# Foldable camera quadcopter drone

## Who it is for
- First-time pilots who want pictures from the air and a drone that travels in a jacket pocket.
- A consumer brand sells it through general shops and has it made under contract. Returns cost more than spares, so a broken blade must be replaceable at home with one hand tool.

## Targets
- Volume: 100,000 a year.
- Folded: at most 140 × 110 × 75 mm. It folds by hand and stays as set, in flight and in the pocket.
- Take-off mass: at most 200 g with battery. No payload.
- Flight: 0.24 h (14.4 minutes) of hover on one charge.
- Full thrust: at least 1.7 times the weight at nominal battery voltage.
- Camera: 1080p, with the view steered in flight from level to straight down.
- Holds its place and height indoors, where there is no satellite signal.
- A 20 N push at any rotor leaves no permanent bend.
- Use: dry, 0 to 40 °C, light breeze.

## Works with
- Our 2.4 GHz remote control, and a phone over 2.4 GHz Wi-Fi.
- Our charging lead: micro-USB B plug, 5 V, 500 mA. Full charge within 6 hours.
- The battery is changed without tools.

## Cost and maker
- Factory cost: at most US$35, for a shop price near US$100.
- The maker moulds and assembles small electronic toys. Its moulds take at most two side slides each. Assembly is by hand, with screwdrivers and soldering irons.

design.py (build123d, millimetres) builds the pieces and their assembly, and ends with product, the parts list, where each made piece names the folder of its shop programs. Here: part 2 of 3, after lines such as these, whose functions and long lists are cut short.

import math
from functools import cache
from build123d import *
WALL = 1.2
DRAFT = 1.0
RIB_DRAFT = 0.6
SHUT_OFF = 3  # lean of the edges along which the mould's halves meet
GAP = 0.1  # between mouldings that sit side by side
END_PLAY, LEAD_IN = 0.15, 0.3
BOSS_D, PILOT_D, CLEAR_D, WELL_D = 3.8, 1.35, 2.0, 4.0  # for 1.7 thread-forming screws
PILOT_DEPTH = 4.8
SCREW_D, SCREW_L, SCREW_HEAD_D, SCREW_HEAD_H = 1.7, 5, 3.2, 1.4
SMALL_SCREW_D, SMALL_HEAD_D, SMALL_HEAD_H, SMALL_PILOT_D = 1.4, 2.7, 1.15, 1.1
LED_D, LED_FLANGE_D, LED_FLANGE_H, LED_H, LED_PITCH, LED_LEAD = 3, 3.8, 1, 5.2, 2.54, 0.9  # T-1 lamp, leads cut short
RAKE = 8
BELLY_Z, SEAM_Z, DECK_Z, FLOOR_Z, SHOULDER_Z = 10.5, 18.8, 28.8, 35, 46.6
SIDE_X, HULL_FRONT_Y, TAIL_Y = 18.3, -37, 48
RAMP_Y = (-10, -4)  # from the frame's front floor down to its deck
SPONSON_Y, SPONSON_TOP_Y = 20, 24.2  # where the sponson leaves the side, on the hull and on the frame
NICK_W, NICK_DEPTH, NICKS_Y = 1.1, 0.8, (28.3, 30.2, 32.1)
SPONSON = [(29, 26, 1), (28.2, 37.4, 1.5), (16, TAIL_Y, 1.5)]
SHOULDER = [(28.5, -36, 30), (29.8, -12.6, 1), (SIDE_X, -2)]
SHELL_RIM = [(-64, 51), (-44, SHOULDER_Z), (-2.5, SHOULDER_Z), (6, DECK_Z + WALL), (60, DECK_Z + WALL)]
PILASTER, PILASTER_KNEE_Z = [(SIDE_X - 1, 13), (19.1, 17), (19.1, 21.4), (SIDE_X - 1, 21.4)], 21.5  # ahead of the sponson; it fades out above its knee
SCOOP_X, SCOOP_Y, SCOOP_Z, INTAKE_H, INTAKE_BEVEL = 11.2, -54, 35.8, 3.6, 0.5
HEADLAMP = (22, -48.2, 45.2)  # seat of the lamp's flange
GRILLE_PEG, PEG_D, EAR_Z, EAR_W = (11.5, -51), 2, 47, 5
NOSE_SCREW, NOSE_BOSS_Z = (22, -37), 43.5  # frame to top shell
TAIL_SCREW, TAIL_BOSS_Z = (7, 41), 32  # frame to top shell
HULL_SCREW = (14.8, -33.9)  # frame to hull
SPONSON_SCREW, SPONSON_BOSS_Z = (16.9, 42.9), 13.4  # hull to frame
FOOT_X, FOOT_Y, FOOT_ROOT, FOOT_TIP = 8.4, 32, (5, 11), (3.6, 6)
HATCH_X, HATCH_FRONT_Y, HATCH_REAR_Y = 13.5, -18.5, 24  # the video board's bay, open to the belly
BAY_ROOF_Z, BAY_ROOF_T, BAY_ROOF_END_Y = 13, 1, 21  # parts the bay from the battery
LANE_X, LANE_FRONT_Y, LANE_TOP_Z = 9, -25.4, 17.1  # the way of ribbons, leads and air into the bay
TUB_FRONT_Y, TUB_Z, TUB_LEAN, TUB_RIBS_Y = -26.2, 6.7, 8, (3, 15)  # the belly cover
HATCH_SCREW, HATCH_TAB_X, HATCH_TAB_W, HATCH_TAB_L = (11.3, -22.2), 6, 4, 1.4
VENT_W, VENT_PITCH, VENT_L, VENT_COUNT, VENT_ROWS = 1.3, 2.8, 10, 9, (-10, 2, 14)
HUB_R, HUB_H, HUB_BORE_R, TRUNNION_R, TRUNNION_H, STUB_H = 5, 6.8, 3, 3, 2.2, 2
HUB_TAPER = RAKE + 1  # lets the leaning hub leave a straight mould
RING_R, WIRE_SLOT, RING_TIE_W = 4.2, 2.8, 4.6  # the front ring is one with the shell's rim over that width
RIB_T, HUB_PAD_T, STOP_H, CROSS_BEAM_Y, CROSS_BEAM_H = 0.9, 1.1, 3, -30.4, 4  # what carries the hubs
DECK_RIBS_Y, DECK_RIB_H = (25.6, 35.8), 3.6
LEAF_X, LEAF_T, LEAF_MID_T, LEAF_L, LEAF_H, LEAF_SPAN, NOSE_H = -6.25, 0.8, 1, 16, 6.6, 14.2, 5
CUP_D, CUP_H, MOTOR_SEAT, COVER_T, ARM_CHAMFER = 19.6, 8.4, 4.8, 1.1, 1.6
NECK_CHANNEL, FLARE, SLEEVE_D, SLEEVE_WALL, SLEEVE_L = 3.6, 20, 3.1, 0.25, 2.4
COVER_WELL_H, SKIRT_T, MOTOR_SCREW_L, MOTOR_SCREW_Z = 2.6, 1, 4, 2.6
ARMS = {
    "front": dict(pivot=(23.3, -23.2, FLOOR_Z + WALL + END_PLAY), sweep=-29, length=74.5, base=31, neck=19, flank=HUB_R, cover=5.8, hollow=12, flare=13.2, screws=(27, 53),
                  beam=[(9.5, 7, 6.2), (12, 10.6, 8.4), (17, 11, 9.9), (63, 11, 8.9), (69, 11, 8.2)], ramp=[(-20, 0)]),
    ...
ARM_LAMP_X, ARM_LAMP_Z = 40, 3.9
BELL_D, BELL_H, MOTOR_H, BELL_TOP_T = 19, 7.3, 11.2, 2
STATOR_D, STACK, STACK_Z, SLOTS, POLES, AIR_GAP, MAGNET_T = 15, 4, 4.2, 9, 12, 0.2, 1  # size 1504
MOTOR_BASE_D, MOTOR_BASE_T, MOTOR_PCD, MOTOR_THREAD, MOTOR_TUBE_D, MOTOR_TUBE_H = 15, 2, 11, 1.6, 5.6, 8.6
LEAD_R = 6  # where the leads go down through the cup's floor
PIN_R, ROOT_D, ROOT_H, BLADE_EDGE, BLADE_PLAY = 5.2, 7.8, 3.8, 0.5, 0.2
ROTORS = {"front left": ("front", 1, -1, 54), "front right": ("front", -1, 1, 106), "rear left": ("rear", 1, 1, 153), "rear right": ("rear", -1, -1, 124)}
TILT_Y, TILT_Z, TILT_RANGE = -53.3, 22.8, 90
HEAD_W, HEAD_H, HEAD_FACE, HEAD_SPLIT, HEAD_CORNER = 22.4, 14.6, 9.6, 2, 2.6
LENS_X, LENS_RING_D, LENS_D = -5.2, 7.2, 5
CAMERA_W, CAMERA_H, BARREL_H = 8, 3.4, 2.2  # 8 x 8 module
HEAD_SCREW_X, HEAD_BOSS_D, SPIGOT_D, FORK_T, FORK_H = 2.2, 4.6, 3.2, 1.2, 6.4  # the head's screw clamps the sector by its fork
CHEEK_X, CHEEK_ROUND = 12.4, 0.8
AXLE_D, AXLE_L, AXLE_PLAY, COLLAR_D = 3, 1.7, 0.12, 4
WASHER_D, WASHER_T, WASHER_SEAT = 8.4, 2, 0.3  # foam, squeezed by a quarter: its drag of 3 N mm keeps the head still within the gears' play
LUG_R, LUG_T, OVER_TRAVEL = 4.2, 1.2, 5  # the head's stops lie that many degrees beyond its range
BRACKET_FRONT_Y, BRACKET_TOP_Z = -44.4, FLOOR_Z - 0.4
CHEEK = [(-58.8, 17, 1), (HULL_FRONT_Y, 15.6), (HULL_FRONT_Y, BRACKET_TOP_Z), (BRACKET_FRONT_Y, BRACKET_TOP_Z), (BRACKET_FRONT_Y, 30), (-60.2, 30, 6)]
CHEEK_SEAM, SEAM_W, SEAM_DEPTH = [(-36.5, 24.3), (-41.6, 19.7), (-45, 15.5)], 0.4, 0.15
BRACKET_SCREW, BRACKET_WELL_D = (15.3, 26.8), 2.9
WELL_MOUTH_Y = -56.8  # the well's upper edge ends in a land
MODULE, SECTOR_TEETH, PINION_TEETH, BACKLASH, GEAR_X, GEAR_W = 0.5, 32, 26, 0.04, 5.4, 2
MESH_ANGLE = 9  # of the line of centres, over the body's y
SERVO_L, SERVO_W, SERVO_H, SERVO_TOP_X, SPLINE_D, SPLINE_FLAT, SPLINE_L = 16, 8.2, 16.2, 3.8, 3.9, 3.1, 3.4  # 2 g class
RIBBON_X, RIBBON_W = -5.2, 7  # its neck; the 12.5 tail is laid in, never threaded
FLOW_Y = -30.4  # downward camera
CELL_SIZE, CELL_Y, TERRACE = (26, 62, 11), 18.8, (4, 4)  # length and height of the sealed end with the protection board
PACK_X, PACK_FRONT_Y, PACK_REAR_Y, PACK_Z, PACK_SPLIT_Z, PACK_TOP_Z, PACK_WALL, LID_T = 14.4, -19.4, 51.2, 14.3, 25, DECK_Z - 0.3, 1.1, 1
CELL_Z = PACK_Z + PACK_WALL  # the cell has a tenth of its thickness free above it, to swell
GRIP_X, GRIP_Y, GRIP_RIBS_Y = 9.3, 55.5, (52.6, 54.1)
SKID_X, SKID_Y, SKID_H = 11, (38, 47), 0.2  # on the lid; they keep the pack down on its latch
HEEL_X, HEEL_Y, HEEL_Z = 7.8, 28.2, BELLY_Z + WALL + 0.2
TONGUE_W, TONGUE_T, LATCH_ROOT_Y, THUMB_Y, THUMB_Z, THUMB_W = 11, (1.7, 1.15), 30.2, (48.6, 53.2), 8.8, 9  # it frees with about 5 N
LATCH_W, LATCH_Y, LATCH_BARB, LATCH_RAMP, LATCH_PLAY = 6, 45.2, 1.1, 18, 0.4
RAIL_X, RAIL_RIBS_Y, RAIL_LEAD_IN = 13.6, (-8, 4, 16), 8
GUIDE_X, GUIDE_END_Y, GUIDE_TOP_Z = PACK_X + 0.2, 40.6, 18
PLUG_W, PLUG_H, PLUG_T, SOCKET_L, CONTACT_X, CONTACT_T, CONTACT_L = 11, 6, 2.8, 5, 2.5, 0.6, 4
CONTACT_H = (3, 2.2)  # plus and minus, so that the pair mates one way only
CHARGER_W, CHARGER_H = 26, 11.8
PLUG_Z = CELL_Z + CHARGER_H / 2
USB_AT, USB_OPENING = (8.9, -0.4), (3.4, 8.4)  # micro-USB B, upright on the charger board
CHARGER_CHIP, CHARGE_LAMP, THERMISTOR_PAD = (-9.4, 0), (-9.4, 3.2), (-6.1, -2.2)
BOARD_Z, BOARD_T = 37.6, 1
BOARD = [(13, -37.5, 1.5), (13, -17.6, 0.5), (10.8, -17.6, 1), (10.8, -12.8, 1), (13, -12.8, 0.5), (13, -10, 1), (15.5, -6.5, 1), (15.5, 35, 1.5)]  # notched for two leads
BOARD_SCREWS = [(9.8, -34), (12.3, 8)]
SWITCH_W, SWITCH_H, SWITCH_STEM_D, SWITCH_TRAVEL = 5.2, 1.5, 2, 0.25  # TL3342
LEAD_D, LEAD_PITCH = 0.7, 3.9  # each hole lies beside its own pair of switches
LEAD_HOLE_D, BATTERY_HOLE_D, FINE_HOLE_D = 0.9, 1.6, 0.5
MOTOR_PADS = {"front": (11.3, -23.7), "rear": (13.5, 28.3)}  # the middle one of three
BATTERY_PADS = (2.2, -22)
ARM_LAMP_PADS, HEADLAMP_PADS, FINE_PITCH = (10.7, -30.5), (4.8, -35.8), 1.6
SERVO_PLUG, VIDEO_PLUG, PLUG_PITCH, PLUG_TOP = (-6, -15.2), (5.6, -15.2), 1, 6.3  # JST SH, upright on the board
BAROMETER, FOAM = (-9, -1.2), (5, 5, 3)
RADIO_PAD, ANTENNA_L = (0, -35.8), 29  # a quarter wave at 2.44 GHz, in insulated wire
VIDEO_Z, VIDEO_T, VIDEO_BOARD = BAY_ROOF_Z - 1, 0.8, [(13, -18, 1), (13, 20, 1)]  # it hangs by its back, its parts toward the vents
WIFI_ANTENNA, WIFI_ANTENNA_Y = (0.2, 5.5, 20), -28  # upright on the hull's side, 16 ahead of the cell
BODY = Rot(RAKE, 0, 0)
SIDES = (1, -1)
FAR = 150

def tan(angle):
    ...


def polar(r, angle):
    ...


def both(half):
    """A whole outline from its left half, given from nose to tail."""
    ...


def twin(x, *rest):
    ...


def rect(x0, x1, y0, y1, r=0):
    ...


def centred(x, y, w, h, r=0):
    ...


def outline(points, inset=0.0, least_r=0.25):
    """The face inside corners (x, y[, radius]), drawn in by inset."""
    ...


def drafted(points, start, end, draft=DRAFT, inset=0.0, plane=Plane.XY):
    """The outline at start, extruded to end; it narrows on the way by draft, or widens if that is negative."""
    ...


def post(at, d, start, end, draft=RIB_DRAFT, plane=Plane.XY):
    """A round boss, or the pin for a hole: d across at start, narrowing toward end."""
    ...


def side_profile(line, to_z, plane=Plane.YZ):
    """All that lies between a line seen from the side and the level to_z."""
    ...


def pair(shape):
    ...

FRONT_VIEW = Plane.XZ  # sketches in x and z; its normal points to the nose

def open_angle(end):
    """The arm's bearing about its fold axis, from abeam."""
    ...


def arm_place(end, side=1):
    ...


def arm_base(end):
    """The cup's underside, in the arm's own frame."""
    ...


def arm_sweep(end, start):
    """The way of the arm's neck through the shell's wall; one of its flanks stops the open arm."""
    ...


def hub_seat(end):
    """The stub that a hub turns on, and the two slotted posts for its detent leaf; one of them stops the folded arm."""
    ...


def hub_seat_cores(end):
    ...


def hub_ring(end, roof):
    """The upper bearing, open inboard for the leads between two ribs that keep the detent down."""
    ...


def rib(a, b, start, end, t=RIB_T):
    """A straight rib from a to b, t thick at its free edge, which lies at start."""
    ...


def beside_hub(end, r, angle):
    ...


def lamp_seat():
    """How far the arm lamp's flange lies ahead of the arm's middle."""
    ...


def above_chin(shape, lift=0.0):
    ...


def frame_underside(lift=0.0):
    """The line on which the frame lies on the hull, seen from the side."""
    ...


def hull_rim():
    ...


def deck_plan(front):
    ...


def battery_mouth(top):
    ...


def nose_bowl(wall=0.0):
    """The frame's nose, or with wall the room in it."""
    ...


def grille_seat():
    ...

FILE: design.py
def make_frame():
    floor_top, deck_top = FLOOR_Z + WALL, DECK_Z + WALL
    x, y, _ = ARMS["front"]["pivot"]
    inner = x + LEAF_X - 2.4
    with BuildPart() as nose:
        add(nose_bowl())
        add(nose_bowl(WALL), mode=Mode.SUBTRACT)
        add([*pair(arm_sweep("front", floor_top)), drafted(rect(-40, 40, y, 0), floor_top, 60, 0), grille_seat()], mode=Mode.SUBTRACT)
        add(side_profile([(py, pz - GAP) for py, pz in SHELL_RIM[:3]], 70), mode=Mode.SUBTRACT)
    with BuildPart() as pocket:  # the wall behind each front hub runs on as the body's side
        outer = [(inner, y - 8.4), (inner, y + 8.4), (SIDE_X - 0.1, y + 13.4), (SIDE_X - 0.1, 6)]
        add(drafted([*outer, (SIDE_X - 1.5, 6), (SIDE_X - 1.5, y + 13.9), (inner - 1.3, y + 8.9), (inner - 1.3, y - 8.4)], DECK_Z, SHOULDER_Z, RIB_DRAFT, -0.08))
        add(side_profile([(py - GAP, pz - GAP) for py, pz in SHELL_RIM], 70), mode=Mode.SUBTRACT)
        add(side_profile(frame_underside(WALL / 2), 0), mode=Mode.SUBTRACT)
    with BuildPart() as frame:
        # deck, with the rear sponsons hanging from it
        add(drafted(deck_plan(RAMP_Y[1] + 2), SEAM_Z, deck_top))
        add(drafted(deck_plan(RAMP_Y[1] - 2), SEAM_Z, DECK_Z, inset=WALL), mode=Mode.SUBTRACT)
        add([side_profile(hull_rim(), 0), battery_mouth(DECK_Z)], mode=Mode.SUBTRACT)
        for nick_y in NICKS_Y:
            edge = SPONSON[0][0] - 0.2 - (nick_y - SPONSON[0][1]) * tan(4)
            nick = [(edge - NICK_DEPTH - 1, deck_top + 1), (edge + 1, deck_top - NICK_DEPTH - 1), (edge + 1, deck_top + 1)]
            add(pair(drafted(nick, -nick_y - NICK_W / 2, -nick_y + NICK_W / 2, 0, plane=FRONT_VIEW)), mode=Mode.SUBTRACT)
        add(drafted([(-14, FLOOR_Z), *frame_underside()[1:3], (0, DECK_Z), (0, deck_top), *frame_underside(WALL)[2:0:-1], (-14, floor_top)], -SIDE_X, SIDE_X, 0, plane=Plane.YZ))
        add([nose.part, *pair(pocket.part), *pair(hub_seat("front")), *pair(hub_ring("rear", DECK_Z))])
        # a cross wall backs the open arm's stop; a beam under the floor joins the two sides
        wall_y = y - LEAF_L / 2 - 0.4
        cross = [rib((inner - 1.2, wall_y), (SHOULDER[0][0] + 2, wall_y), SHOULDER_Z - 2, floor_top - 0.3, WALL), rib((NOSE_SCREW[0], wall_y), NOSE_SCREW, NOSE_BOSS_Z - 0.3, floor_top - 0.3),
                 drafted(rect(x - 4.4, SHOULDER[0][0] + 2, wall_y, y - HUB_R + 0.4), floor_top - 0.3, floor_top + STOP_H)]
        add([shape for wall in cross for shape in pair((wall & nose_bowl(WALL / 2)) - arm_sweep("front", floor_top))])
        add(rib((1.7 - SIDE_X, CROSS_BEAM_Y), (SIDE_X - 1.7, CROSS_BEAM_Y), FLOOR_Z - CROSS_BEAM_H, FLOOR_Z, 1.1))
        add([shape for core in hub_seat_cores("front") for shape in pair(core)], mode=Mode.SUBTRACT)
        # ribs tie each rear ring to its sponson and to the screw boss; two more cross the deck
        for angle, to in ((115, SPONSON_SCREW), (0, beside_hub("rear", 4.6, 0)), (-90, beside_hub("rear", 5.9, -90)), (60, beside_hub("rear", 7, 60))):
            add(pair(rib(beside_hub("rear", RING_R - 0.6, angle), to, SEAM_Z + 0.3, DECK_Z)))
        add([rib((1.6 - SIDE_X, rib_y), (SIDE_X - 1.6, rib_y), deck_top + DECK_RIB_H, deck_top) for rib_y in DECK_RIBS_Y])
        # ribs that locate the hull and the top shell
        add(pair(drafted(rect(SIDE_X - 2.4, SIDE_X - 1.4, 0, 16), DECK_Z, DECK_Z - 1.5)))
        add(pair(drafted(rect(SIDE_X - 2.4, SIDE_X - 1.4, 12, 26), deck_top, deck_top + 1.5)))
        # screw bosses and the grille's pegs
        for at in twin(*NOSE_SCREW):
            add(above_chin(post(at, WELL_D + 2, NOSE_BOSS_Z, floor_top - 0.5, -RIB_DRAFT), WALL / 2))
            add([post(at, WELL_D, NOSE_BOSS_Z - WALL, FLOOR_Z - 1, -RIB_DRAFT), post(at, CLEAR_D, FLOOR_Z, NOSE_BOSS_Z, 0)], mode=Mode.SUBTRACT)
        for at in twin(*TAIL_SCREW):
            add(post(at, WELL_D + 2.2, deck_top, TAIL_BOSS_Z))
            add([post(at, WELL_D, DECK_Z, TAIL_BOSS_Z - WALL), post(at, CLEAR_D, DECK_Z, TAIL_BOSS_Z, 0)], mode=Mode.SUBTRACT)
        for at in twin(*SPONSON_SCREW):
            add(post(at, BOSS_D - 0.2, SPONSON_BOSS_Z, DECK_Z, -RIB_DRAFT))
            add(post((at[0] * 1.05, at[1] + 1), BOSS_D - 0.6, SEAM_Z, DECK_Z, -RIB_DRAFT))  # ties the boss to the wall
            add(post(at, PILOT_D, SPONSON_BOSS_Z, SPONSON_BOSS_Z + PILOT_DEPTH), mode=Mode.SUBTRACT)
        for at in twin(*GRILLE_PEG):
            add(post(at, PEG_D + 1.2, EAR_Z, floor_top, -RIB_DRAFT) & nose_bowl(WALL / 2))
            add(post(at, PEG_D, EAR_Z, EAR_Z + 2.6, DRAFT))
        add([post(at, CLEAR_D, FLOOR_Z, floor_top, 0) for at in twin(*HULL_SCREW)], mode=Mode.SUBTRACT)
        # windows for cables and air
        add(drafted(rect(-11.5, 11.5, CROSS_BEAM_Y + 0.8, -13, 2), FLOOR_Z, floor_top, 0), mode=Mode.SUBTRACT)
        add(drafted(rect(-8, 8, 2, DECK_RIBS_Y[0] - 1.6, 2), DECK_Z, deck_top, 0), mode=Mode.SUBTRACT)
        add(pair(drafted(centred(13.8, ARMS["rear"]["pivot"][1] - 0.5, 5.4, 7.5, 1), DECK_Z, deck_top, 0)), mode=Mode.SUBTRACT)
        add(intake(), mode=Mode.SUBTRACT)
        # posts for the main board
        for (bx, by), plate in zip(BOARD_SCREWS, (FLOOR_Z, DECK_Z)):
            for at in twin(bx, by):
                add(post(at, BOSS_D, BOARD_Z, plate + WALL, -RIB_DRAFT))
                if plate == FLOOR_Z:
                    add(post(at, BOSS_D, FLOOR_Z, BOARD_Z - PILOT_DEPTH - 0.9))
                add(post(at, PILOT_D, BOARD_Z, BOARD_Z - PILOT_DEPTH), mode=Mode.SUBTRACT)
    return frame.part


def intake():
    """The scoop's mouth, with its bevelled frame."""
    mouth, face = rect(1.4 - SCOOP_X, SCOOP_X - 1.4, SCOOP_Z + WALL + 0.1, SCOOP_Z + WALL + INTAKE_H, 0.6), GAP - SCOOP_Y
    with BuildPart() as way:
        add(drafted(mouth, face - 2.1, face, 0, plane=FRONT_VIEW))
        add(drafted(mouth, face - INTAKE_BEVEL, face, -45, plane=FRONT_VIEW))
        extrude(way.faces().sort_by(Axis.Y)[0], amount=40)
    return way.part


# ================================================================ lower hull
def hull_plan():
    return both([(SIDE_X - 0.4, HULL_FRONT_Y + 0.4, 1.6), (SIDE_X - 0.4, SPONSON_Y + 0.6), *((x - 0.15, y - 0.1, r) for x, y, r in SPONSON)])


def hull_form(wall=0.0):
    return drafted(hull_plan(), BELLY_Z + wall, FLOOR_Z + 2, -DRAFT, wall)


def hull_openings():
    """The notch for the camera bracket, the battery's mouth, the ways of the rear arms and the tapers of the pilasters."""
    floor = BELLY_Z + WALL
    taper = drafted([(SIDE_X + 1.2, PILASTER_KNEE_Z), (40, PILASTER_KNEE_Z), (40, DECK_Z), (SIDE_X, DECK_Z)], 0, -SPONSON_Y, 0, plane=FRONT_VIEW)
    taper &= drafted(rect(0, 24, PILASTER[0][1], SPONSON_Y), PILASTER_KNEE_Z, DECK_Z, -SHUT_OFF)
    return [drafted(rect(-CHEEK_X - 0.15, CHEEK_X + 0.15, HULL_FRONT_Y - 20, HULL_FRONT_Y + 1.5), 17, FLOOR_Z + 2, -SHUT_OFF),
            drafted(rect(-PACK_X - 0.25, PACK_X + 0.25, TAIL_Y - 8, TAIL_Y + 30), floor, FLOOR_Z, -SHUT_OFF), *pair(arm_sweep("rear", floor)), *pair(taper)]


def foot(wall=0.0):
    ground = Plane(BODY.inverse()).offset(wall * 1.5)
    with BuildPart() as part:
        loft([Pos(FOOT_X, FOOT_Y, z) * outline(centred(0, 0, *size, size[0] * 0.4), wall) for z, size in ((BELLY_Z + wall, FOOT_ROOT), (-FOOT_Y * tan(RAKE) - 1, FOOT_TIP))], ruled=True)
        split(bisect_by=ground)
    return part.part


def make_hull():
    floor = BELLY_Z + WALL
    plug_y = PACK_FRONT_Y - GAP - WALL
    with BuildPart() as hull:
        add(hull_form())
        add(hull_form(WALL), mode=Mode.SUBTRACT)
        add(pair(drafted(PILASTER, BELLY_Z, DECK_Z, -DRAFT) - hull_form(WALL / 2)))
        add([side_profile(hull_rim(), 70), *hull_openings()], mode=Mode.SUBTRACT)
        add([*pair(foot()), *pair(hub_seat("rear"))])
        # a cross wall backs the open arm's stop, and a pad under the floor carries the hub
        x, y, _ = ARMS["rear"]["pivot"]
        wall_y = y + LEAF_L / 2 - 0.1
        backing = rib((x + LEAF_X + 1, wall_y), (SPONSON[0][0], wall_y), SEAM_Z - 1, floor, WALL) + drafted(rect(x - 1.5, x + 6, y + HUB_R, wall_y), floor, floor + STOP_H)
        add(pair((backing & hull_form(WALL / 2)) - arm_sweep("rear", floor)))
        pad = drafted([(x - 9, y - 7), (SPONSON[0][0] + 2, y - 7), (SPONSON[0][0] + 2, wall_y + 1), (x - 9, wall_y + 1)], BELLY_Z, BELLY_Z - HUB_PAD_T, 30)
        add(pair(pad & drafted([(px, py) for px, py, *_ in hull_plan()], BELLY_Z, BELLY_Z - HUB_PAD_T, 30, 0.25)))
        add([shape for core in (foot(WALL), *hub_seat_cores("rear")) for shape in pair(core)], mode=Mode.SUBTRACT)
        # corner columns take the screws of the frame and of the camera bracket
        add(pair(drafted(rect(CHEEK_X + 0.2, SIDE_X - 0.6, HULL_FRONT_Y + 0.6, HULL_FRONT_Y + 5.8), floor, FLOOR_Z, RIB_DRAFT)))
        add(pair(drafted(rect(SIDE_X - 1.2, SIDE_X - 0.5, HULL_FRONT_Y + 0.6, HULL_FRONT_Y + 5), floor, FLOOR_Z, 0)))
        for s in SIDES:
            at = (s * HULL_SCREW[0], HULL_SCREW[1])
            add([post(at, PILOT_D, FLOOR_Z, FLOOR_Z - PILOT_DEPTH), post((s * BRACKET_SCREW[0], HULL_SCREW[1]), 3, BELLY_Z, 24.5)], mode=Mode.SUBTRACT)
        add([post(at, SMALL_PILOT_D, 40, -HULL_FRONT_Y - PILOT_DEPTH, 0, FRONT_VIEW) for at in twin(*BRACKET_SCREW)], mode=Mode.SUBTRACT)
        for at in twin(*SPONSON_SCREW):
            add(post(at, WELL_D + 1.8, floor, SPONSON_BOSS_Z) - [*pair(hub_seat_cores("rear")[1])])
            add([post(at, WELL_D - 0.3, BELLY_Z, SPONSON_BOSS_Z - WALL), post(at, CLEAR_D, BELLY_Z, SPONSON_BOSS_Z, 0)], mode=Mode.SUBTRACT)
        add([post(at, WELL_D + 0.3, BELLY_Z, floor, 0) for at in twin(*TAIL_SCREW)], mode=Mode.SUBTRACT)
        # the battery slides on rails and between guides, over the roof of the video board's bay
        rail = drafted(rect(RAIL_X, RAIL_X + WALL, plug_y, TAIL_Y - 0.6), floor, PACK_Z - GAP, RIB_DRAFT)
        rail += drafted(rect(RAIL_X + GAP, GUIDE_X + WALL / 2 + GAP, GUIDE_END_Y - 4, GUIDE_END_Y + WALL / 2), floor, PACK_Z - GAP, RIB_DRAFT)  # one with the guide's lead-in
        add(pair(rail & side_profile([(-FAR, PACK_Z), (TAIL_Y - RAIL_LEAD_IN, PACK_Z), (TAIL_Y, floor)], 0)))
        guide = [(GUIDE_X, plug_y), (GUIDE_X + WALL, plug_y), (GUIDE_X + WALL, GUIDE_END_Y), (GUIDE_X + 0.6, GUIDE_END_Y), (GUIDE_X, GUIDE_END_Y - 3)]
        add(pair(drafted(guide, floor, GUIDE_TOP_Z, RIB_DRAFT)))
        for y in RAIL_RIBS_Y:
            add(pair(drafted(rect(GUIDE_X + 0.5, SIDE_X - 1, y - 0.65, y + 0.65), floor, 24, RIB_DRAFT)))
        add(drafted(rect(-GUIDE_X, GUIDE_X, plug_y, BAY_ROOF_END_Y), floor, BAY_ROOF_Z + BAY_ROOF_T))
        add(drafted(rect(-LATCH_W / 2 - 0.4, LATCH_W / 2 + 0.4, barb()[0][0] - 0.3, LATCH_Y + LATCH_PLAY), BELLY_Z, floor, 0), mode=Mode.SUBTRACT)
        # a box bulkhead from side to side holds the battery's plug
        top, seat, cored = PLUG_Z + PLUG_H / 2, PLUG_Z - PLUG_H / 2, (plug_y - PLUG_T - GAP, plug_y)
        add(drafted(rect(0.9 - SIDE_X, SIDE_X - 0.9, plug_y - PLUG_T - WALL - GAP, plug_y + WALL), floor, top, RIB_DRAFT))
        add(drafted(rect(-PLUG_W / 2, PLUG_W / 2, plug_y - PLUG_T, plug_y), seat, top, -RIB_DRAFT, -0.05), mode=Mode.SUBTRACT)
        add(drafted(rect(1.3 - PLUG_W / 2, PLUG_W / 2 - 1.3, plug_y - 1, plug_y + 2), seat, top, -RIB_DRAFT), mode=Mode.SUBTRACT)
        for inner, low in ((PLUG_W / 2 + 1.3, seat), (HATCH_SCREW[0] + BOSS_D / 2, floor)):
            add(pair(drafted(rect(inner, SIDE_X - 1.7, cored[0] + GAP, cored[1] - GAP), low, top, -RIB_DRAFT)), mode=Mode.SUBTRACT)
        add([post(at, PILOT_D, BELLY_Z, seat - WALL) for at in twin(*HATCH_SCREW)], mode=Mode.SUBTRACT)
        # socket of the downward camera
        add(drafted(rect(-CAMERA_W / 2 - 1.15, CAMERA_W / 2 + 1.15, FLOW_Y - CAMERA_W / 2 - 1.15, LANE_FRONT_Y + 0.4), floor, floor + 2.4))
        add(drafted(centred(0, FLOW_Y, CAMERA_W + 0.2, CAMERA_W + 0.2), floor, floor + 3, -DRAFT), mode=Mode.SUBTRACT)
        add(post((0, FLOW_Y), LENS_RING_D + 0.6, BELLY_Z, BELLY_Z - 1.1, 20))
        add(post((0, FLOW_Y), LENS_D + 0.2, BELLY_Z - 2, floor, 0), mode=Mode.SUBTRACT)
        # the video board is taped to two pads under the roof, against a fence
        add(bay_cores(), mode=Mode.SUBTRACT)
        add(pair(drafted(centred(8, 4, 5, 24, 1), BAY_ROOF_Z, VIDEO_Z)))
        add(drafted(rect(-3, 3, VIDEO_BOARD[1][1] + GAP, BAY_ROOF_END_Y - GAP), BAY_ROOF_Z, VIDEO_Z - VIDEO_T / 2))
    return hull.part


def bay_cores():
    """The video board's bay, and the lane that leads into it beneath the plug."""
    return [drafted(rect(-HATCH_X, HATCH_X, HATCH_FRONT_Y, HATCH_REAR_Y, 1), BELLY_Z, BAY_ROOF_Z),
            drafted(rect(-LANE_X, LANE_X, LANE_FRONT_Y, HATCH_FRONT_Y + 0.5), BELLY_Z, LANE_TOP_Z, SHUT_OFF)]


def tub_form(wall=0.0):
    return drafted(rect(-HATCH_X - WALL, HATCH_X + WALL, TUB_FRONT_Y, HATCH_REAR_Y - 2 * GAP, 2.4), BELLY_Z, TUB_Z + wall, TUB_LEAN, wall)


def make_belly_cover():
    floor, rear = BELLY_Z + WALL, HATCH_REAR_Y - 2 * GAP
    with BuildPart() as cover:
        add(tub_form())
        add(tub_form(WALL), mode=Mode.SUBTRACT)
        with BuildSketch(Plane.XY.offset(TUB_Z)):
            with Locations(*((0, y) for y in VENT_ROWS)), GridLocations(VENT_PITCH, 0, VENT_COUNT, 1):
                SlotOverall(VENT_L, VENT_W, rotation=90)
        extrude(amount=WALL, mode=Mode.SUBTRACT)
        for at in twin(*HATCH_SCREW):
            add(post(at, WELL_D + 1.8, BELLY_Z, TUB_Z, -DRAFT) & tub_form(WALL / 2))
            add([post(at, WELL_D - 0.3, TUB_Z, BELLY_Z - WALL), post(at, CLEAR_D, TUB_Z, BELLY_Z, 0)], mode=Mode.SUBTRACT)
        hook = [(rear - WALL, BELLY_Z), (rear, BELLY_Z), (rear, floor + GAP), (HATCH_REAR_Y + HATCH_TAB_L, floor + GAP), (HATCH_REAR_Y + HATCH_TAB_L, floor + WALL), (rear - WALL, floor + WALL)]
        add(pair(drafted(hook, HATCH_TAB_X - HATCH_TAB_W / 2, HATCH_TAB_X + HATCH_TAB_W / 2, 0, plane=Plane.YZ)))
        # four ribs centre the cover in the bay and back up the edges of the board
        for y in TUB_RIBS_Y:
            add(pair(drafted(rect(HATCH_X - WALL, HATCH_X - 2 * GAP, y - 0.5, y + 0.5), VIDEO_Z - VIDEO_T - GAP, TUB_Z + WALL / 2, -RIB_DRAFT)))
            add(pair(drafted(rect(HATCH_X - WALL / 2, HATCH_X + 0.3, y - 0.4, y + 0.4), BELLY_Z, TUB_Z + WALL / 2, -RIB_DRAFT)))
    return cover.part


# ================================================================ camera
def servo_centre():
    dy, dz = polar(MODULE * (SECTOR_TEETH + PINION_TEETH) / 2 + 0.04, MESH_ANGLE)
    return TILT_Y + dy, TILT_Z + dz


def servo_pocket(more=0.0):
    y, z = servo_centre()
    return rect(y - SERVO_W / 2 - more, y - SERVO_W / 2 + SERVO_L + more, z - SERVO_W / 2 - more, z + SERVO_W / 2 + more)


def bracket_half(pockets):
    """What both halves share, drawn for the left one: the cheek, cored out by those pockets, its screw well and half of the cross box."""
    front, rear, low = BRACKET_FRONT_Y, HULL_FRONT_Y, 16.1
    with BuildPart() as half:
        add(drafted(CHEEK, CHEEK_X, SIDE_X - 0.1, plane=Plane.YZ))
        fillet(half.faces().sort_by(Axis.X)[-1].edges().filter_by(lambda edge: edge.center().Y < front - 1), CHEEK_ROUND)
        seam = [*CHEEK_SEAM, *((y, z + SEAM_W * math.sqrt(2)) for y, z in reversed(CHEEK_SEAM))]
        add(drafted(seam, SIDE_X - 0.1 - SEAM_DEPTH, SIDE_X, 0, plane=Plane.YZ), mode=Mode.SUBTRACT)
        add([drafted(pocket, CHEEK_X, SIDE_X - 0.1 - WALL, plane=Plane.YZ) for pocket in pockets], mode=Mode.SUBTRACT)
        add(post((TILT_Y, TILT_Z), WASHER_D - 1.4, CHEEK_X, SIDE_X - 1, -RIB_DRAFT, Plane.YZ))
        add(post((TILT_Y, TILT_Z), AXLE_D + AXLE_PLAY, CHEEK_X, CHEEK_X + AXLE_L + 0.1, 0, Plane.YZ), mode=Mode.SUBTRACT)
        box = [(rear, low - 0.4), (rear, low + 0.85), (front + 1.25, low + 1.2), (front + 1.25, BRACKET_TOP_Z - 1.25), (rear, BRACKET_TOP_Z - 1.25), (rear, BRACKET_TOP_Z), (front, BRACKET_TOP_Z), (front, low)]
        add(drafted(box, CHEEK_X, 0, RIB_DRAFT, plane=Plane.YZ))
        add(bracket_well(), mode=Mode.SUBTRACT)
    return half.part


def bracket_well():
    seat, (x, z) = -HULL_FRONT_Y + WALL, BRACKET_SCREW
    mouth = drafted(centred(x, z + 1.4, BRACKET_WELL_D - 0.5, 4, 1.1), -WELL_MOUTH_Y, 75, -RIB_DRAFT, plane=FRONT_VIEW)
    return post(BRACKET_SCREW, BRACKET_WELL_D, seat, 75, -RIB_DRAFT, FRONT_VIEW) + post(BRACKET_SCREW, SMALL_SCREW_D + 0.3, seat - WALL, seat, 0, FRONT_VIEW) + mouth


def cheek_pocket(rear):
    return [(-57.6, 18.2), (rear, 17.5), (rear, BRACKET_SCREW[1] - 2.8), (-58.2, BRACKET_SCREW[1] - 2.8)]


def box_pocket(low, high):
    return rect(BRACKET_FRONT_Y + 1.3, HULL_FRONT_Y - WALL, low, high)


def make_left_bracket():
    y, z = servo_centre()
    with BuildPart() as half:
        add(bracket_half([cheek_pocket(BRACKET_FRONT_Y - GAP), box_pocket(17.4, BRACKET_SCREW[1] - 2.8), box_pocket(BRACKET_SCREW[1] + 2.8, BRACKET_TOP_Z - 1.3)]))
        add(drafted(centred(BRACKET_FRONT_Y, z, 4, 12.4), GEAR_X + GEAR_W + 0.8, -1, -DRAFT, plane=Plane.YZ), mode=Mode.SUBTRACT)  # the pinion reaches through
        add(post((y, z + 0.4), 2.2, CHEEK_X + 1, GEAR_X + GEAR_W + 0.2, plane=Plane.YZ))  # keeps the pinion on its shaft
        for side, tilt in ((-1, -OVER_TRAVEL), (1, TILT_RANGE + OVER_TRAVEL)):  # stops for the head's lug
            stop = drafted(centred((COLLAR_D / 2 + LUG_R + 0.7) / 2, side * (LUG_T + 1.4) / 2, LUG_R - COLLAR_D / 2 - 0.1, 1.4), HEAD_W / 2 + 0.25, SIDE_X - 1, -RIB_DRAFT, plane=Plane.YZ)
            add(Pos(0, TILT_Y, TILT_Z) * Rot(tilt - 90 - RAKE, 0, 0) * stop)
    return half.part


def make_right_bracket():
    y, z = servo_centre()
    with BuildPart() as half:
        add(bracket_half([cheek_pocket(BRACKET_FRONT_Y - GAP), box_pocket(17.4, z - SERVO_W / 2 - 1.5), box_pocket(z - SERVO_W / 2, BRACKET_SCREW[1] - 2.8), box_pocket(z + SERVO_W / 2 + 1.5, BRACKET_TOP_Z - 1.3)]))
        add(post((TILT_Y, TILT_Z), WASHER_D + 2 * GAP, CHEEK_X, CHEEK_X + WASHER_SEAT, 0, Plane.YZ), mode=Mode.SUBTRACT)
        add(drafted(servo_pocket(1.4), CHEEK_X, 0, RIB_DRAFT, plane=Plane.YZ))
        add(drafted(servo_pocket(GAP), CHEEK_X, -1, -RIB_DRAFT, plane=Plane.YZ), mode=Mode.SUBTRACT)
        add(drafted(centred(y + SERVO_L - SERVO_W / 2, z + 2, 4, 1.6), 2 - SERVO_PLUG[0], -1, -RIB_DRAFT, plane=Plane.YZ), mode=Mode.SUBTRACT)  # for the servo's lead
        add(drafted(rect(BRACKET_FRONT_Y - 1, BRACKET_FRONT_Y + 2, 17.6, 19.2), RIBBON_W / 2 - RIBBON_X + 0.5, -1, -RIB_DRAFT, plane=Plane.YZ), mode=Mode.SUBTRACT)
        mirror(about=Plane.YZ, mode=Mode.REPLACE)
    return half.part


def head_section():
    return centred(0, 0, HEAD_W, HEAD_H, HEAD_CORNER)

def make_head_front():
    inside = HEAD_FACE - 0.4 - WALL
    with BuildPart() as shell:
        add(drafted(head_section(), HEAD_SPLIT, HEAD_FACE, plane=FRONT_VIEW))
        chamfer(shell.edges().group_by(Axis.Y)[0], 0.9)
        add(drafted(head_section(), HEAD_FACE, HEAD_FACE - 0.4, 10, 1.6, FRONT_VIEW), mode=Mode.SUBTRACT)
        add(post((LENS_X, 0), LENS_RING_D, HEAD_FACE - 0.5, HEAD_FACE + 0.1, 25, FRONT_VIEW))
        add(drafted(head_section(), HEAD_SPLIT, inside, inset=WALL, plane=FRONT_VIEW), mode=Mode.SUBTRACT)
        add(drafted(rect(-HEAD_W / 2 + 1, LENS_X + CAMERA_W / 2 + 1.3, -CAMERA_W / 2 - 1.3, CAMERA_W / 2 + 1.3), inside, inside - 2.4, plane=FRONT_VIEW))
        add(drafted(centred(LENS_X, 0, CAMERA_W + 0.2, CAMERA_W + 0.2), inside, inside - 2.6, -DRAFT, plane=FRONT_VIEW), mode=Mode.SUBTRACT)
        add(post((LENS_X, 0), LENS_D + 0.2, inside, HEAD_FACE + 1, 0, FRONT_VIEW), mode=Mode.SUBTRACT)
        add([post((HEAD_SCREW_X, 0), HEAD_BOSS_D, FORK_T, inside, -RIB_DRAFT, FRONT_VIEW), post((HEAD_SCREW_X, 0), SPIGOT_D, FORK_T, END_PLAY, plane=FRONT_VIEW)])
        add(post((HEAD_SCREW_X, 0), PILOT_D, 0, inside - 1, plane=FRONT_VIEW), mode=Mode.SUBTRACT)
        for x in (GEAR_X - 0.6, GEAR_X + GEAR_W + 0.6):  # the sector's foot stands between two ribs
            add(drafted(centred(x, 0, 1, HEAD_H - 2), inside - 2.5, inside, -RIB_DRAFT, plane=FRONT_VIEW))
    return shell.part


def head_back_form(wall=0.0):
    with BuildPart() as form:
        with BuildSketch(Plane.YZ):
            Circle(HEAD_H / 2 - wall)
            Rectangle(HEAD_H, HEAD_H - 2 * wall, align=(Align.MAX, Align.CENTER))
        extrude(amount=HEAD_W, both=True)
        add(drafted(centred(0, 0, HEAD_W, 2 * HEAD_H), HEAD_SPLIT, -HEAD_H, inset=wall, plane=FRONT_VIEW), mode=Mode.INTERSECT)
        fillet([edge for edge in form.edges() if abs(edge.center().X) > HEAD_W / 3 and edge.center().Y > 0.5 - HEAD_SPLIT], HEAD_CORNER - wall)
    return form.part


def make_head_back():
    with BuildPart() as shell:
        add(head_back_form())
        add(head_back_form(WALL), mode=Mode.SUBTRACT)
        for s in SIDES:
            add(post((0, 0), COLLAR_D, s * (HEAD_W / 2 - 0.5), s * CHEEK_X, 0, Plane.YZ))  # the washer presses the left collar on its cheek
            tip = CHEEK_X + AXLE_L - END_PLAY
            add([post((0, 0), AXLE_D, s * HEAD_W / 2, s * (tip - LEAD_IN), 0, Plane.YZ), post((0, 0), AXLE_D, s * (tip - LEAD_IN), s * tip, 45, Plane.YZ)])
        add(drafted(rect(-LUG_T / 2, LUG_T / 2, -LUG_R, 0), HEAD_W / 2 - 0.5, CHEEK_X - 0.25, 0, plane=Plane.YZ))
        add(post((HEAD_SCREW_X, 0), WELL_D + 1.6, 0, -HEAD_H, -RIB_DRAFT, FRONT_VIEW) & head_back_form(WALL / 2))
        add([post((HEAD_SCREW_X, 0), WELL_D - 0.3, -WALL, -HEAD_H, -RIB_DRAFT, FRONT_VIEW), post((HEAD_SCREW_X, 0), CLEAR_D, 0, -WALL, 0, FRONT_VIEW)], mode=Mode.SUBTRACT)
        add(drafted(rect(GEAR_X - GAP, GEAR_X + GEAR_W + GAP, -HEAD_H, 5.2), -HEAD_H / 2 - 1, HEAD_SPLIT, -RIB_DRAFT, plane=FRONT_VIEW), mode=Mode.SUBTRACT)
        # the ribbon's window is open to the rim and spans the tilt, so that the head turns round the ribbon and winds none of it up
        add(drafted(centred(RIBBON_X, -HEAD_H / 2, RIBBON_W + 0.6, HEAD_H - 1.2), -HEAD_H / 2 - 1, HEAD_SPLIT, -RIB_DRAFT, plane=FRONT_VIEW), mode=Mode.SUBTRACT)
    return shell.part


def gear_outline(teeth, phase):
    """Involute teeth, 20 degrees; one tooth points along phase."""
    pitch = MODULE * teeth / 2
    base, root, tip = pitch * math.cos(math.radians(20)), pitch - 1.25 * MODULE, pitch + MODULE
    involute = lambda r: math.tan(a := math.acos(min(base / r, 1))) - a
    half = lambda r: math.degrees((math.pi * MODULE / 2 - BACKLASH) / (2 * pitch) + involute(pitch) - involute(r))
    flank = lambda angle, side: [Vector(*polar(r, angle + side * half(r))) for r in (root, pitch, tip)]
    edges = []
    for k in range(teeth):
        angle = phase + 360 * k / teeth
        up, down, following = flank(angle, -1), flank(angle, 1)[::-1], flank(angle + 360 / teeth, -1)
        edges += [Edge.make_three_point_arc(*up), Edge.make_line(up[-1], down[0]), Edge.make_three_point_arc(*down), Edge.make_line(down[-1], following[0])]
    return Face(Wire(edges))


def spline_section(more=0.0):
    with BuildSketch() as section:
        Circle(SPLINE_D / 2 + more)
        Rectangle(SPLINE_D + 1, SPLINE_FLAT + 2 * more, mode=Mode.INTERSECT)
    return section.sketch


def make_tilt_sector():
    inner = HEAD_H / 2 - WALL - 0.15
    with BuildPart() as sector:
        with BuildSketch(Plane.YZ.offset(GEAR_X)):
            add(gear_outline(SECTOR_TEETH, RAKE + MESH_ANGLE + 180 / SECTOR_TEETH))
            add(outline([(-HEAD_SPLIT + GAP, -12), (12, -12), (12, 5.1), (-HEAD_SPLIT + GAP, 5.1)]), mode=Mode.INTERSECT)
            add(outline(rect(-(HEAD_FACE - 0.4 - WALL), 0, -inner, inner)))
        extrude(amount=GEAR_W)
        add(drafted(rect(-FORK_T, 0, -FORK_H / 2, FORK_H / 2), GEAR_X, HEAD_SCREW_X - HEAD_BOSS_D / 2, 0.5, -0.03, Plane.YZ))
        with BuildSketch(FRONT_VIEW.offset(-1)):
            with Locations((HEAD_SCREW_X, 0)):
                Circle(SPIGOT_D / 2 + 0.05)
                Trapezoid(SPIGOT_D + 0.3, 3, 88, rotation=-90, align=(Align.CENTER, Align.MAX))
        extrude(amount=FORK_T + 2, mode=Mode.SUBTRACT)
    return sector.part


def make_tilt_washer():
    with BuildPart() as washer:
        with BuildSketch():
            Circle(WASHER_D / 2)
            Circle(COLLAR_D / 2 + GAP, mode=Mode.SUBTRACT)
        extrude(amount=WASHER_T)
    return washer.part


def make_tilt_pinion():
    with BuildPart() as pinion:
        with BuildSketch(Plane.YZ.offset(GEAR_X)):
            add(gear_outline(PINION_TEETH, 180 + MESH_ANGLE))
        extrude(amount=GEAR_W)
        add(post((0, 0), SPLINE_D + 2.2, GEAR_X, SERVO_TOP_X + 0.3, 0, Plane.YZ))
        extrude(Plane.YZ.offset(SERVO_TOP_X) * spline_section(0.02), amount=SPLINE_L - 0.7, mode=Mode.SUBTRACT)
        add(post((0, 0), SPLINE_D + 2 * LEAD_IN, SERVO_TOP_X + 0.3, SERVO_TOP_X + 1.1, 45, Plane.YZ), mode=Mode.SUBTRACT)
    return pinion.part


def make_servo():
    with BuildPart() as case:
        add(drafted(rect(-SERVO_W / 2, SERVO_L - SERVO_W / 2, -SERVO_W / 2, SERVO_W / 2, 0.6), SERVO_TOP_X - SERVO_H, SERVO_TOP_X, 0, plane=Plane.YZ))
        add(post((0, 0), SPLINE_D + 0.06, SERVO_TOP_X - 5, SERVO_TOP_X, 0, Plane.YZ), mode=Mode.SUBTRACT)
    return case.part


def make_servo_output():
    with BuildPart() as shaft:
        add(post((0, 0), SPLINE_D, SERVO_TOP_X - 4.95, SERVO_TOP_X + 0.2, 0, Plane.YZ))
        extrude(Plane.YZ.offset(SERVO_TOP_X) * spline_section(), amount=SPLINE_L - 0.7)
    return shaft.part


def make_camera_module():
    """The lens looks along +z; the holder's face lies on z = 0."""
    with BuildPart() as module:
        Box(CAMERA_W, CAMERA_W, CAMERA_H, align=(Align.CENTER, Align.CENTER, Align.MAX))
        add(post((0, 0), LENS_D, 0, BARREL_H - 0.7, 0))
        with Locations((0, 0, BARREL_H - 0.7)):
            Cone(LENS_D / 2 - 1.2, LENS_D / 2 - 0.5, 0.5, align=(Align.CENTER, Align.CENTER, Align.MAX), mode=Mode.SUBTRACT)
    return module.part


# ================================================================ battery pack
def pack_plan():
    return both([(PACK_X, PACK_FRONT_Y, 1.2), (PACK_X, PACK_REAR_Y, 1.2), (GRIP_X, PACK_REAR_Y, 0.4), (GRIP_X, GRIP_Y, 1.2)])


def pack_tray_form(wall=0.0):
    with BuildPart() as form:
        add(drafted(pack_plan(), PACK_SPLIT_Z, PACK_Z + wall, RIB_DRAFT, wall))
        add(drafted(rect(-HEEL_X, HEEL_X, HEEL_Y, GRIP_Y - 0.2, 0.6), PACK_Z + 1.5, HEEL_Z + wall, inset=wall))
    return form.part


def pack_notches():
    """For the blade socket, the charging socket and the charge lamp."""
    openings = ((0, PLUG_W - 2.8, PLUG_H / 2 - 1), (USB_AT[0], USB_OPENING[0], USB_OPENING[1] / 2 - USB_AT[1]), (CHARGE_LAMP[0], 1.4, 0.7 - CHARGE_LAMP[1]))
    return [drafted(rect(x - w / 2, x + w / 2, PACK_FRONT_Y - 20, PACK_FRONT_Y + 1.6), PLUG_Z - below, PACK_SPLIT_Z, -SHUT_OFF) for x, w, below in openings]


def charger_backing(start, end, more):
    """A cross wall in each half of the case takes the push of both plugs; it is open behind the charging socket's legs."""
    x, y = PACK_X - PACK_WALL + more, PACK_FRONT_Y + SOCKET_L + BOARD_T + 0.05
    return [drafted(rect(*ends, y, y + LID_T), start, end, RIB_DRAFT) for ends in ((-x, USB_AT[0] - 2.2), (USB_AT[0] + 2.2, x))]


def grip_ribs(end):
    return [post(at, 1.1, PACK_SPLIT_Z, end, DRAFT) for y in GRIP_RIBS_Y for at in twin(GRIP_X - GAP, y)]


def barb():
    tip = BELLY_Z + WALL - LATCH_BARB
    return [(LATCH_Y - 0.4 - (HEEL_Z - tip) / tan(LATCH_RAMP), HEEL_Z), (LATCH_Y - 0.4, tip), (LATCH_Y, tip), (LATCH_Y, HEEL_Z)]


def make_pack_tray():
    front, tip = THUMB_Y
    with BuildPart() as tray:
        add(pack_tray_form())
        add(pack_tray_form(PACK_WALL), mode=Mode.SUBTRACT)
        add(pack_notches(), mode=Mode.SUBTRACT)
        add(grip_ribs(PACK_Z))
        # the charger board stands in a slot
        add(charger_backing(CELL_Z, CELL_Z + 2.6, 0.2))
        add(pair(drafted(rect(CHARGER_W / 2 - 0.9, PACK_X - PACK_WALL / 2, PACK_FRONT_Y + SOCKET_L - 1.25, PACK_FRONT_Y + SOCKET_L - 0.05), CELL_Z, PACK_SPLIT_Z - 2, RIB_DRAFT)))
        # latch: a tapered tongue in the heel's floor, with a barb and a ribbed, hooked thumb pad
        add(drafted(rect(PACK_WALL / 2 - HEEL_X, HEEL_X - PACK_WALL / 2, HEEL_Y + PACK_WALL / 2, LATCH_ROOT_Y), HEEL_Z + PACK_WALL, CELL_Z))
        with BuildSketch(Plane.XY.offset(HEEL_Z)):
            add(outline(rect(-TONGUE_W / 2 - 1, TONGUE_W / 2 + 1, LATCH_ROOT_Y, tip + 0.9)))
        extrude(amount=PACK_WALL, mode=Mode.SUBTRACT)
        add(drafted([(LATCH_ROOT_Y - 1, HEEL_Z), (tip, HEEL_Z), (tip, HEEL_Z + TONGUE_T[1]), (LATCH_ROOT_Y, HEEL_Z + TONGUE_T[0]), (LATCH_ROOT_Y - 1, HEEL_Z + TONGUE_T[0])], -TONGUE_W / 2, TONGUE_W / 2, 0, plane=Plane.YZ))
        add(drafted(barb(), -LATCH_W / 2, LATCH_W / 2, 0, plane=Plane.YZ))
        add(drafted(rect(-THUMB_W / 2, THUMB_W / 2, front, tip), HEEL_Z, THUMB_Z, 2))
        for y, h in ((front + 0.7, 0.3), (front + 2.2, 0.3), (tip - 0.7, 1)):
            add(drafted(centred(0, y, THUMB_W - 0.4, 1), THUMB_Z, THUMB_Z - h, 3))
        add(drafted(rect(1.3 - THUMB_W / 2, THUMB_W / 2 - 1.3, front + 1.3, tip - 1.3), HEEL_Z + TONGUE_T[0], THUMB_Z + WALL, 2), mode=Mode.SUBTRACT)
    return tray.part


def make_pack_lid():
    roof, (front, rear) = PACK_TOP_Z - LID_T, SKID_Y
    with BuildPart() as lid:
        add(drafted(pack_plan(), PACK_SPLIT_Z, PACK_TOP_Z))
        add(drafted(pack_plan(), PACK_SPLIT_Z, roof, inset=PACK_WALL), mode=Mode.SUBTRACT)
        add(grip_ribs(PACK_TOP_Z))
        # two ribs reach into the tray and locate the lid; the front one keeps the socket down
        add(drafted(centred(0, PACK_FRONT_Y + PACK_WALL + GAP + WALL / 2, PLUG_W, WALL), roof, PLUG_Z + PLUG_H / 2, RIB_DRAFT))
        add(charger_backing(roof, PACK_SPLIT_Z - 1, -END_PLAY))
        # above the rim both are one with the walls
        add([drafted(centred(0, PACK_FRONT_Y + PACK_WALL, PLUG_W, WALL), roof, PACK_SPLIT_Z, RIB_DRAFT), *charger_backing(roof, PACK_SPLIT_Z, 0.2)])
        # a third stands behind the cell and stops the latch before it touches the pouch
        add(drafted(centred(0, PACK_REAR_Y - PACK_WALL + WALL / 2, THUMB_W, WALL), roof, CELL_Z - GAP, RIB_DRAFT))
        add(pair(drafted([(front - 2, PACK_TOP_Z), (front, PACK_TOP_Z + SKID_H), (rear, PACK_TOP_Z + SKID_H), (rear + 0.5, PACK_TOP_Z)], SKID_X - 0.5, SKID_X + 0.5, 0, plane=Plane.YZ)))
    return lid.part


def make_cell():
    width, length, thickness = CELL_SIZE
    with BuildPart() as cell:
        Box(*CELL_SIZE, align=(Align.CENTER, Align.CENTER, Align.MIN))
        fillet(cell.edges().filter_by(Axis.Y), 2)
        with Locations((0, -length / 2, TERRACE[1])):
            Box(width, TERRACE[0], thickness, align=(Align.CENTER, Align.MIN, Align.MIN), mode=Mode.SUBTRACT)
    return cell.part


def contacts():
    """x and height of the plus and the minus blade."""
    return [(side * CONTACT_X, height) for side, height in zip(SIDES, CONTACT_H)]


def make_battery_socket():
    """Its mouth lies on y = 0 and looks to the nose. Its shoulder bears on the case, its back on the charger board."""
    with BuildPart() as socket:
        add(drafted(centred(0, 0, PLUG_W - 3, PLUG_H - 2), 0, -SOCKET_L, 0, plane=FRONT_VIEW))
        add(drafted(centred(0, 0, PLUG_W - 1, PLUG_H), -PACK_WALL - GAP, -SOCKET_L, 0, plane=FRONT_VIEW))
        for x, height in contacts():
            add(drafted(centred(x, 0, CONTACT_T, height), 0, -CONTACT_L, 0, plane=FRONT_VIEW), mode=Mode.SUBTRACT)
            add(drafted(centred(x, 0, CONTACT_T, height), -LEAD_IN, 0, -45, plane=FRONT_VIEW), mode=Mode.SUBTRACT)
            add(post((x, 0), BATTERY_HOLE_D - 0.2, -SOCKET_L, -SOCKET_L - BOARD_T - 1, 0, FRONT_VIEW))
    return socket.part


def make_battery_plug():
    """Its blades start on y = 0 and point to the tail."""
    with BuildPart() as plug:
        add(drafted(centred(0, 0, PLUG_W, PLUG_H), 0, PLUG_T, 0, plane=FRONT_VIEW))
        add([drafted(centred(x, 0, CONTACT_T, height - 0.4), 0, -CONTACT_L - 1, 0, plane=FRONT_VIEW) for x, height in contacts()])
    return plug.part


# ================================================================ boards and small bought parts
def make_main_board():
    with BuildPart() as board:
        with BuildSketch():
            add(outline(both(BOARD)))
            with Locations(*(at for screw in BOARD_SCREWS for at in twin(*screw))):
                Circle(CLEAR_D / 2, mode=Mode.SUBTRACT)
            with Locations(*(at for pads in MOTOR_PADS.values() for at in twin(*pads))), GridLocations(0, LEAD_PITCH, 1, 3):
                Circle(LEAD_HOLE_D / 2, mode=Mode.SUBTRACT)
            with Locations(*twin(*BATTERY_PADS)):
                Circle(BATTERY_HOLE_D / 2, mode=Mode.SUBTRACT)
        extrude(amount=BOARD_T)
    return board.part


def make_video_board():
    with BuildPart() as board:
        with BuildSketch():
            add(outline(both(VIDEO_BOARD)))
        extrude(amount=VIDEO_T)
    return board.part


def make_charger_board():
    with BuildPart() as board:
        with BuildSketch():
            add(outline(centred(0, 0, CHARGER_W, CHARGER_H, 1)))
            with Locations(*twin(CONTACT_X, 0)):
                Circle(BATTERY_HOLE_D / 2, mode=Mode.SUBTRACT)
        extrude(amount=BOARD_T)
    return board.part


def make_switch():
    with BuildPart() as case:
        add(drafted(centred(0, 0, SWITCH_W, SWITCH_W, 0.8), 0, SWITCH_H - 0.5, 0))
        add([drafted(centred(x, y, 0.8, 0.5), 0, 0.2, 0) for x, _ in twin(SWITCH_W / 2 + 0.2, 0) for y in (-1.85, 1.85)])  # terminals
        add(post((0, 0), SWITCH_STEM_D + 0.06, 0.2, SWITCH_H, 0), mode=Mode.SUBTRACT)
    return case.part


def make_switch_stem():
    with BuildPart() as stem:
        add(post((0, 0), SWITCH_STEM_D, 0.2 + SWITCH_TRAVEL, SWITCH_H, 0))
    return stem.part


def make_foam():
    with BuildPart() as foam:
        with BuildSketch():
            RectangleRounded(*FOAM[:2], 1)
        extrude(amount=FOAM[2])
    return foam.part


def make_radio_antenna():
    """Quarter-wave wire: up from its pad, toward the nose, then across."""
    rise, run = 5, 10.5
    with BuildPart() as wire:
        with BuildLine() as path:
            FilletPolyline((0, 0, 0), (0, 0, rise), (0, -run, rise), (ANTENNA_L - rise - run, -run, rise), radius=0.8)
        with BuildSketch():
            Circle(0.35)
        sweep(path=path.line)
    return wire.part


def make_video_antenna():
    """Its adhesive face lies on x = 0."""
    with BuildPart() as film:
        Box(*WIFI_ANTENNA, align=(Align.MAX, Align.CENTER, Align.MIN))
    return film.part


def make_lead_sleeve():
    """Shrunk on the leads where they leave the hub, and glued into its bore."""
    with BuildPart() as sleeve:
        add(post((0, 0), SLEEVE_D, 0, -SLEEVE_L, -HUB_TAPER))
        add(post((0, 0), SLEEVE_D - 2 * SLEEVE_WALL, 0, -SLEEVE_L, -HUB_TAPER), mode=Mode.SUBTRACT)
    return sleeve.part


def make_led():
    with BuildPart() as led:
        add(post((0, 0), LED_D, 0, LED_H, 0))
        fillet(led.edges().group_by(Axis.Z)[-1], LED_D / 2 - 0.1)
        add(post((0, 0), LED_FLANGE_D, 0, LED_FLANGE_H, 0))
        add([drafted(centred(x, 0, 0.5, 0.5), 0, -LED_LEAD, 0) for x, _ in twin(LED_PITCH / 2, 0)])
    return led.part


def pan_screw(d, length, head_d, head_h, point):
    with BuildPart() as screw:
        add(post((0, 0), head_d, 0, head_h, 0))
        fillet(screw.edges().group_by(Axis.Z)[-1], head_h * 0.45)
        add(post((0, 0), d, 0, point - length, 0))
        add(post((0, 0), d, point - length, -length, 27))
        with BuildSketch(Plane.XY.offset(head_h)):
            Rectangle(head_d * 0.55, 0.4)
            Rectangle(0.4, head_d * 0.55)
        extrude(amount=-head_h * 0.6, mode=Mode.SUBTRACT)
    return screw.part


def make_screw():
    return pan_screw(SCREW_D, SCREW_L, SCREW_HEAD_D, SCREW_HEAD_H, 1.3)


def make_bracket_screw():
    return pan_screw(SMALL_SCREW_D, SCREW_L, SMALL_HEAD_D, SMALL_HEAD_H, 1.1)


def make_motor_screw():
    return pan_screw(MOTOR_THREAD, MOTOR_SCREW_L, 3.2, 1.3, 0.2)


# ================================================================ places
FLIP = Rot(180, 0, 0)
TO_NOSE = Rot(90, 0, 0)  # turns +z to -y
TO_TAIL = Rot(-90, 0, 0)
HEAD = Pos((BODY * Pos(0, TILT_Y, TILT_Z)).position)
SERVO = BODY * Pos(0, *servo_centre())
CHARGER = BODY * Pos(0, PACK_FRONT_Y + SOCKET_L + BOARD_T, PLUG_Z) * TO_NOSE
WIFI = BODY * Pos(SIDE_X - 0.4 - WALL, WIFI_ANTENNA_Y, BELLY_Z + WALL) * Rot(0, DRAFT, 0) * Pos(0, 0, 1)


def on_arm(name, x, y, z):
    """A place on that rotor's arm: x along it, y toward the tail, z over the cup's underside."""
    end, side = ROTORS[name][:2]
    return arm_place(end, side) * Pos(x, side * y, arm_base(end) + z)


def motor_place(name):
    return on_arm(name, ARMS[ROTORS[name][0]]["length"], 0, MOTOR_SEAT)


def bell_place(name):
    return Pos(motor_place(name).position) * Rot(0, 0, ROTORS[name][3])


def blade_place(name, k):
    return bell_place(name) * Rot(0, 0, 180 * k) * Pos(PIN_R, 0, MOTOR_H)


def pivot_place(name):
    end, side = ROTORS[name][:2]
    x, y, z = ARMS[end]["pivot"]
    return BODY * Pos(side * x, y, z) * Rot(0, 0, 90 - 90 * side)


def spot(place, *at):
    return [round(v, 3) for v in (place * Pos(*at)).position]


def heading(place, *way):
    return [round(v, 4) for v in ((place * Pos(*way)).position - place.position).normalized()]


def via(body, place, at, way):
    return [body, spot(place, *at), heading(place, *way)]


# ================================================================ cables
UP, DOWN, AHEAD, BACK, OUT, IN = (0, 0, 1), (0, 0, -1), (0, -1, 0), (0, 1, 0), (1, 0, 0), (-1, 0, 0)
BOARD_TOP = BOARD_Z + BOARD_T


def sided(body, place, side, axis, points):
    """Points of a left-hand run, mirrored in that axis for the right side."""
    flip = lambda v: [c * side if k == axis else c for k, c in enumerate(v)]
    return [via(body, place, flip(at), flip(way)) for at, way in points]


def through_hub(name, across, ahead=0.0):
    """From the arm's channel up through the hollow hub, and inboard over it."""
    end, side = ROTORS[name][:2]
    x, y, z = ARMS[end]["pivot"]
    hub = BODY * Pos(side * x, y, z) * Rot(0, 0, 90 - side * (90 - open_angle(end)))
    top = HUB_H + TRUNNION_H
    inside = [((7, across, 3.9 - ahead), (-1, 0, -0.2 if end == "front" else -0.35)), ((2.5, across, 3.2 - ahead), IN), ((-ahead, across, 5.7), UP), ((-ahead, across, top), UP)]
    return sided(f"{name} arm", hub, side, 1, inside) + sided("body", BODY, side, 0, [((x - 2.8, y + across, z + top + 2.7 - ahead), IN)])


def motor_lead(name, k):
    end, side = ROTORS[name][:2]
    arm, across = ARMS[end], 0.75 * k
    x, y, z = arm["pivot"]
    drop, lane, level = arm["length"] - LEAD_R + 0.6, 2.8, 4.2 + across
    along = [((drop, across, MOTOR_SEAT + STACK_Z - 0.75), DOWN), ((drop, across, MOTOR_SEAT - 0.3), DOWN), ((drop - 2.5, across, 2.1), IN), ((drop - 5, across, 2.2), (-1, 0, 0.1)),
             ((arm["screws"][1] + 1, lane, level), IN), ((arm["screws"][0] - 1, lane, level), IN), ((14.5, across, 4.2), IN) if end == "front" else ((13.5, across, 2.6), (-1, 0, -0.5))]
    px, py = MOTOR_PADS[end]
    if end == "front":
        home = [((px + 2.7, y + k, z + 11.7), IN), ((px, py + k, z + 8.8), DOWN), ((px, py + k * LEAD_PITCH, BOARD_TOP), DOWN)]
    else:
        edge, hole = BOARD[-1][0] + 0.6, py + k * LEAD_PITCH  # round the board's edge, and into its holes from above
        home = [((x - 5.2, y + across, z + 11.7), IN), ((x - 7.8, y + across, z + 14.3), UP), ((x - 7.8, y + across, DECK_Z + 0.5), UP), ((edge, y + 1.5 * across, BOARD_TOP), UP),
                ((px + 1.2, (y + hole) / 2, BOARD_TOP + 2.4), IN), ((px, hole, BOARD_TOP), DOWN)]
    return sided(f"{name} arm", on_arm(name, 0, 0, 0), side, 1, along) + through_hub(name, across) + sided("body", BODY, side, 0, home)


def arm_lamp_lead(name, k):
    side, (x, y, z), (px, py) = ROTORS[name][1], ARMS["front"]["pivot"], ARM_LAMP_PADS
    tip, level = LED_FLANGE_H + LED_LEAD - lamp_seat(), ARM_LAMP_Z + 0.3 * k
    along = [((ARM_LAMP_X + k * LED_PITCH / 2, tip, ARM_LAMP_Z), BACK), ((ARM_LAMP_X + k * LED_PITCH / 2 - 1.5, tip + 1.5, level), IN), ((ARMS["front"]["screws"][0], -2.8, level), IN), ((14.5, 0.3 * k, 3.4), IN)]
    home = [((px + 3, y - 1 + 0.3 * k, z + 11), (-1, -0.4, 0)), ((px - k * FINE_PITCH / 2, py, BOARD_TOP + 3), DOWN), ((px - k * FINE_PITCH / 2, py, BOARD_TOP), DOWN)]
    return sided(f"{name} arm", on_arm(name, 0, 0, 0), side, 1, along) + through_hub(name, 0.3 * k, 0.65) + sided("body", BODY, side, 0, home)


def headlamp_lead(side, k):
    (x, y, z), (px, py) = HEADLAMP, HEADLAMP_PADS
    px += k * FINE_PITCH / 2
    return sided("body", BODY, side, 0, [((x + k * LED_PITCH / 2, y + LED_FLANGE_H + LED_LEAD, z), BACK), ((x - 4, y + 5.5 + 0.5 * k, z), IN), ((px + 3, py - 2, z - 1), (-1, 0.6, -0.3)), ((px, py, BOARD_TOP + 1.5), DOWN), ((px, py, BOARD_TOP), DOWN)])


def body_run(points, body="body"):
    return [via(body, BODY, at, way) for at, way in points]


def plug_pin(plug, ways, n):
    """Pin n of a socket on the main board."""
    return plug[0] + (n - (ways + 1) / 2) * PLUG_PITCH, plug[1]
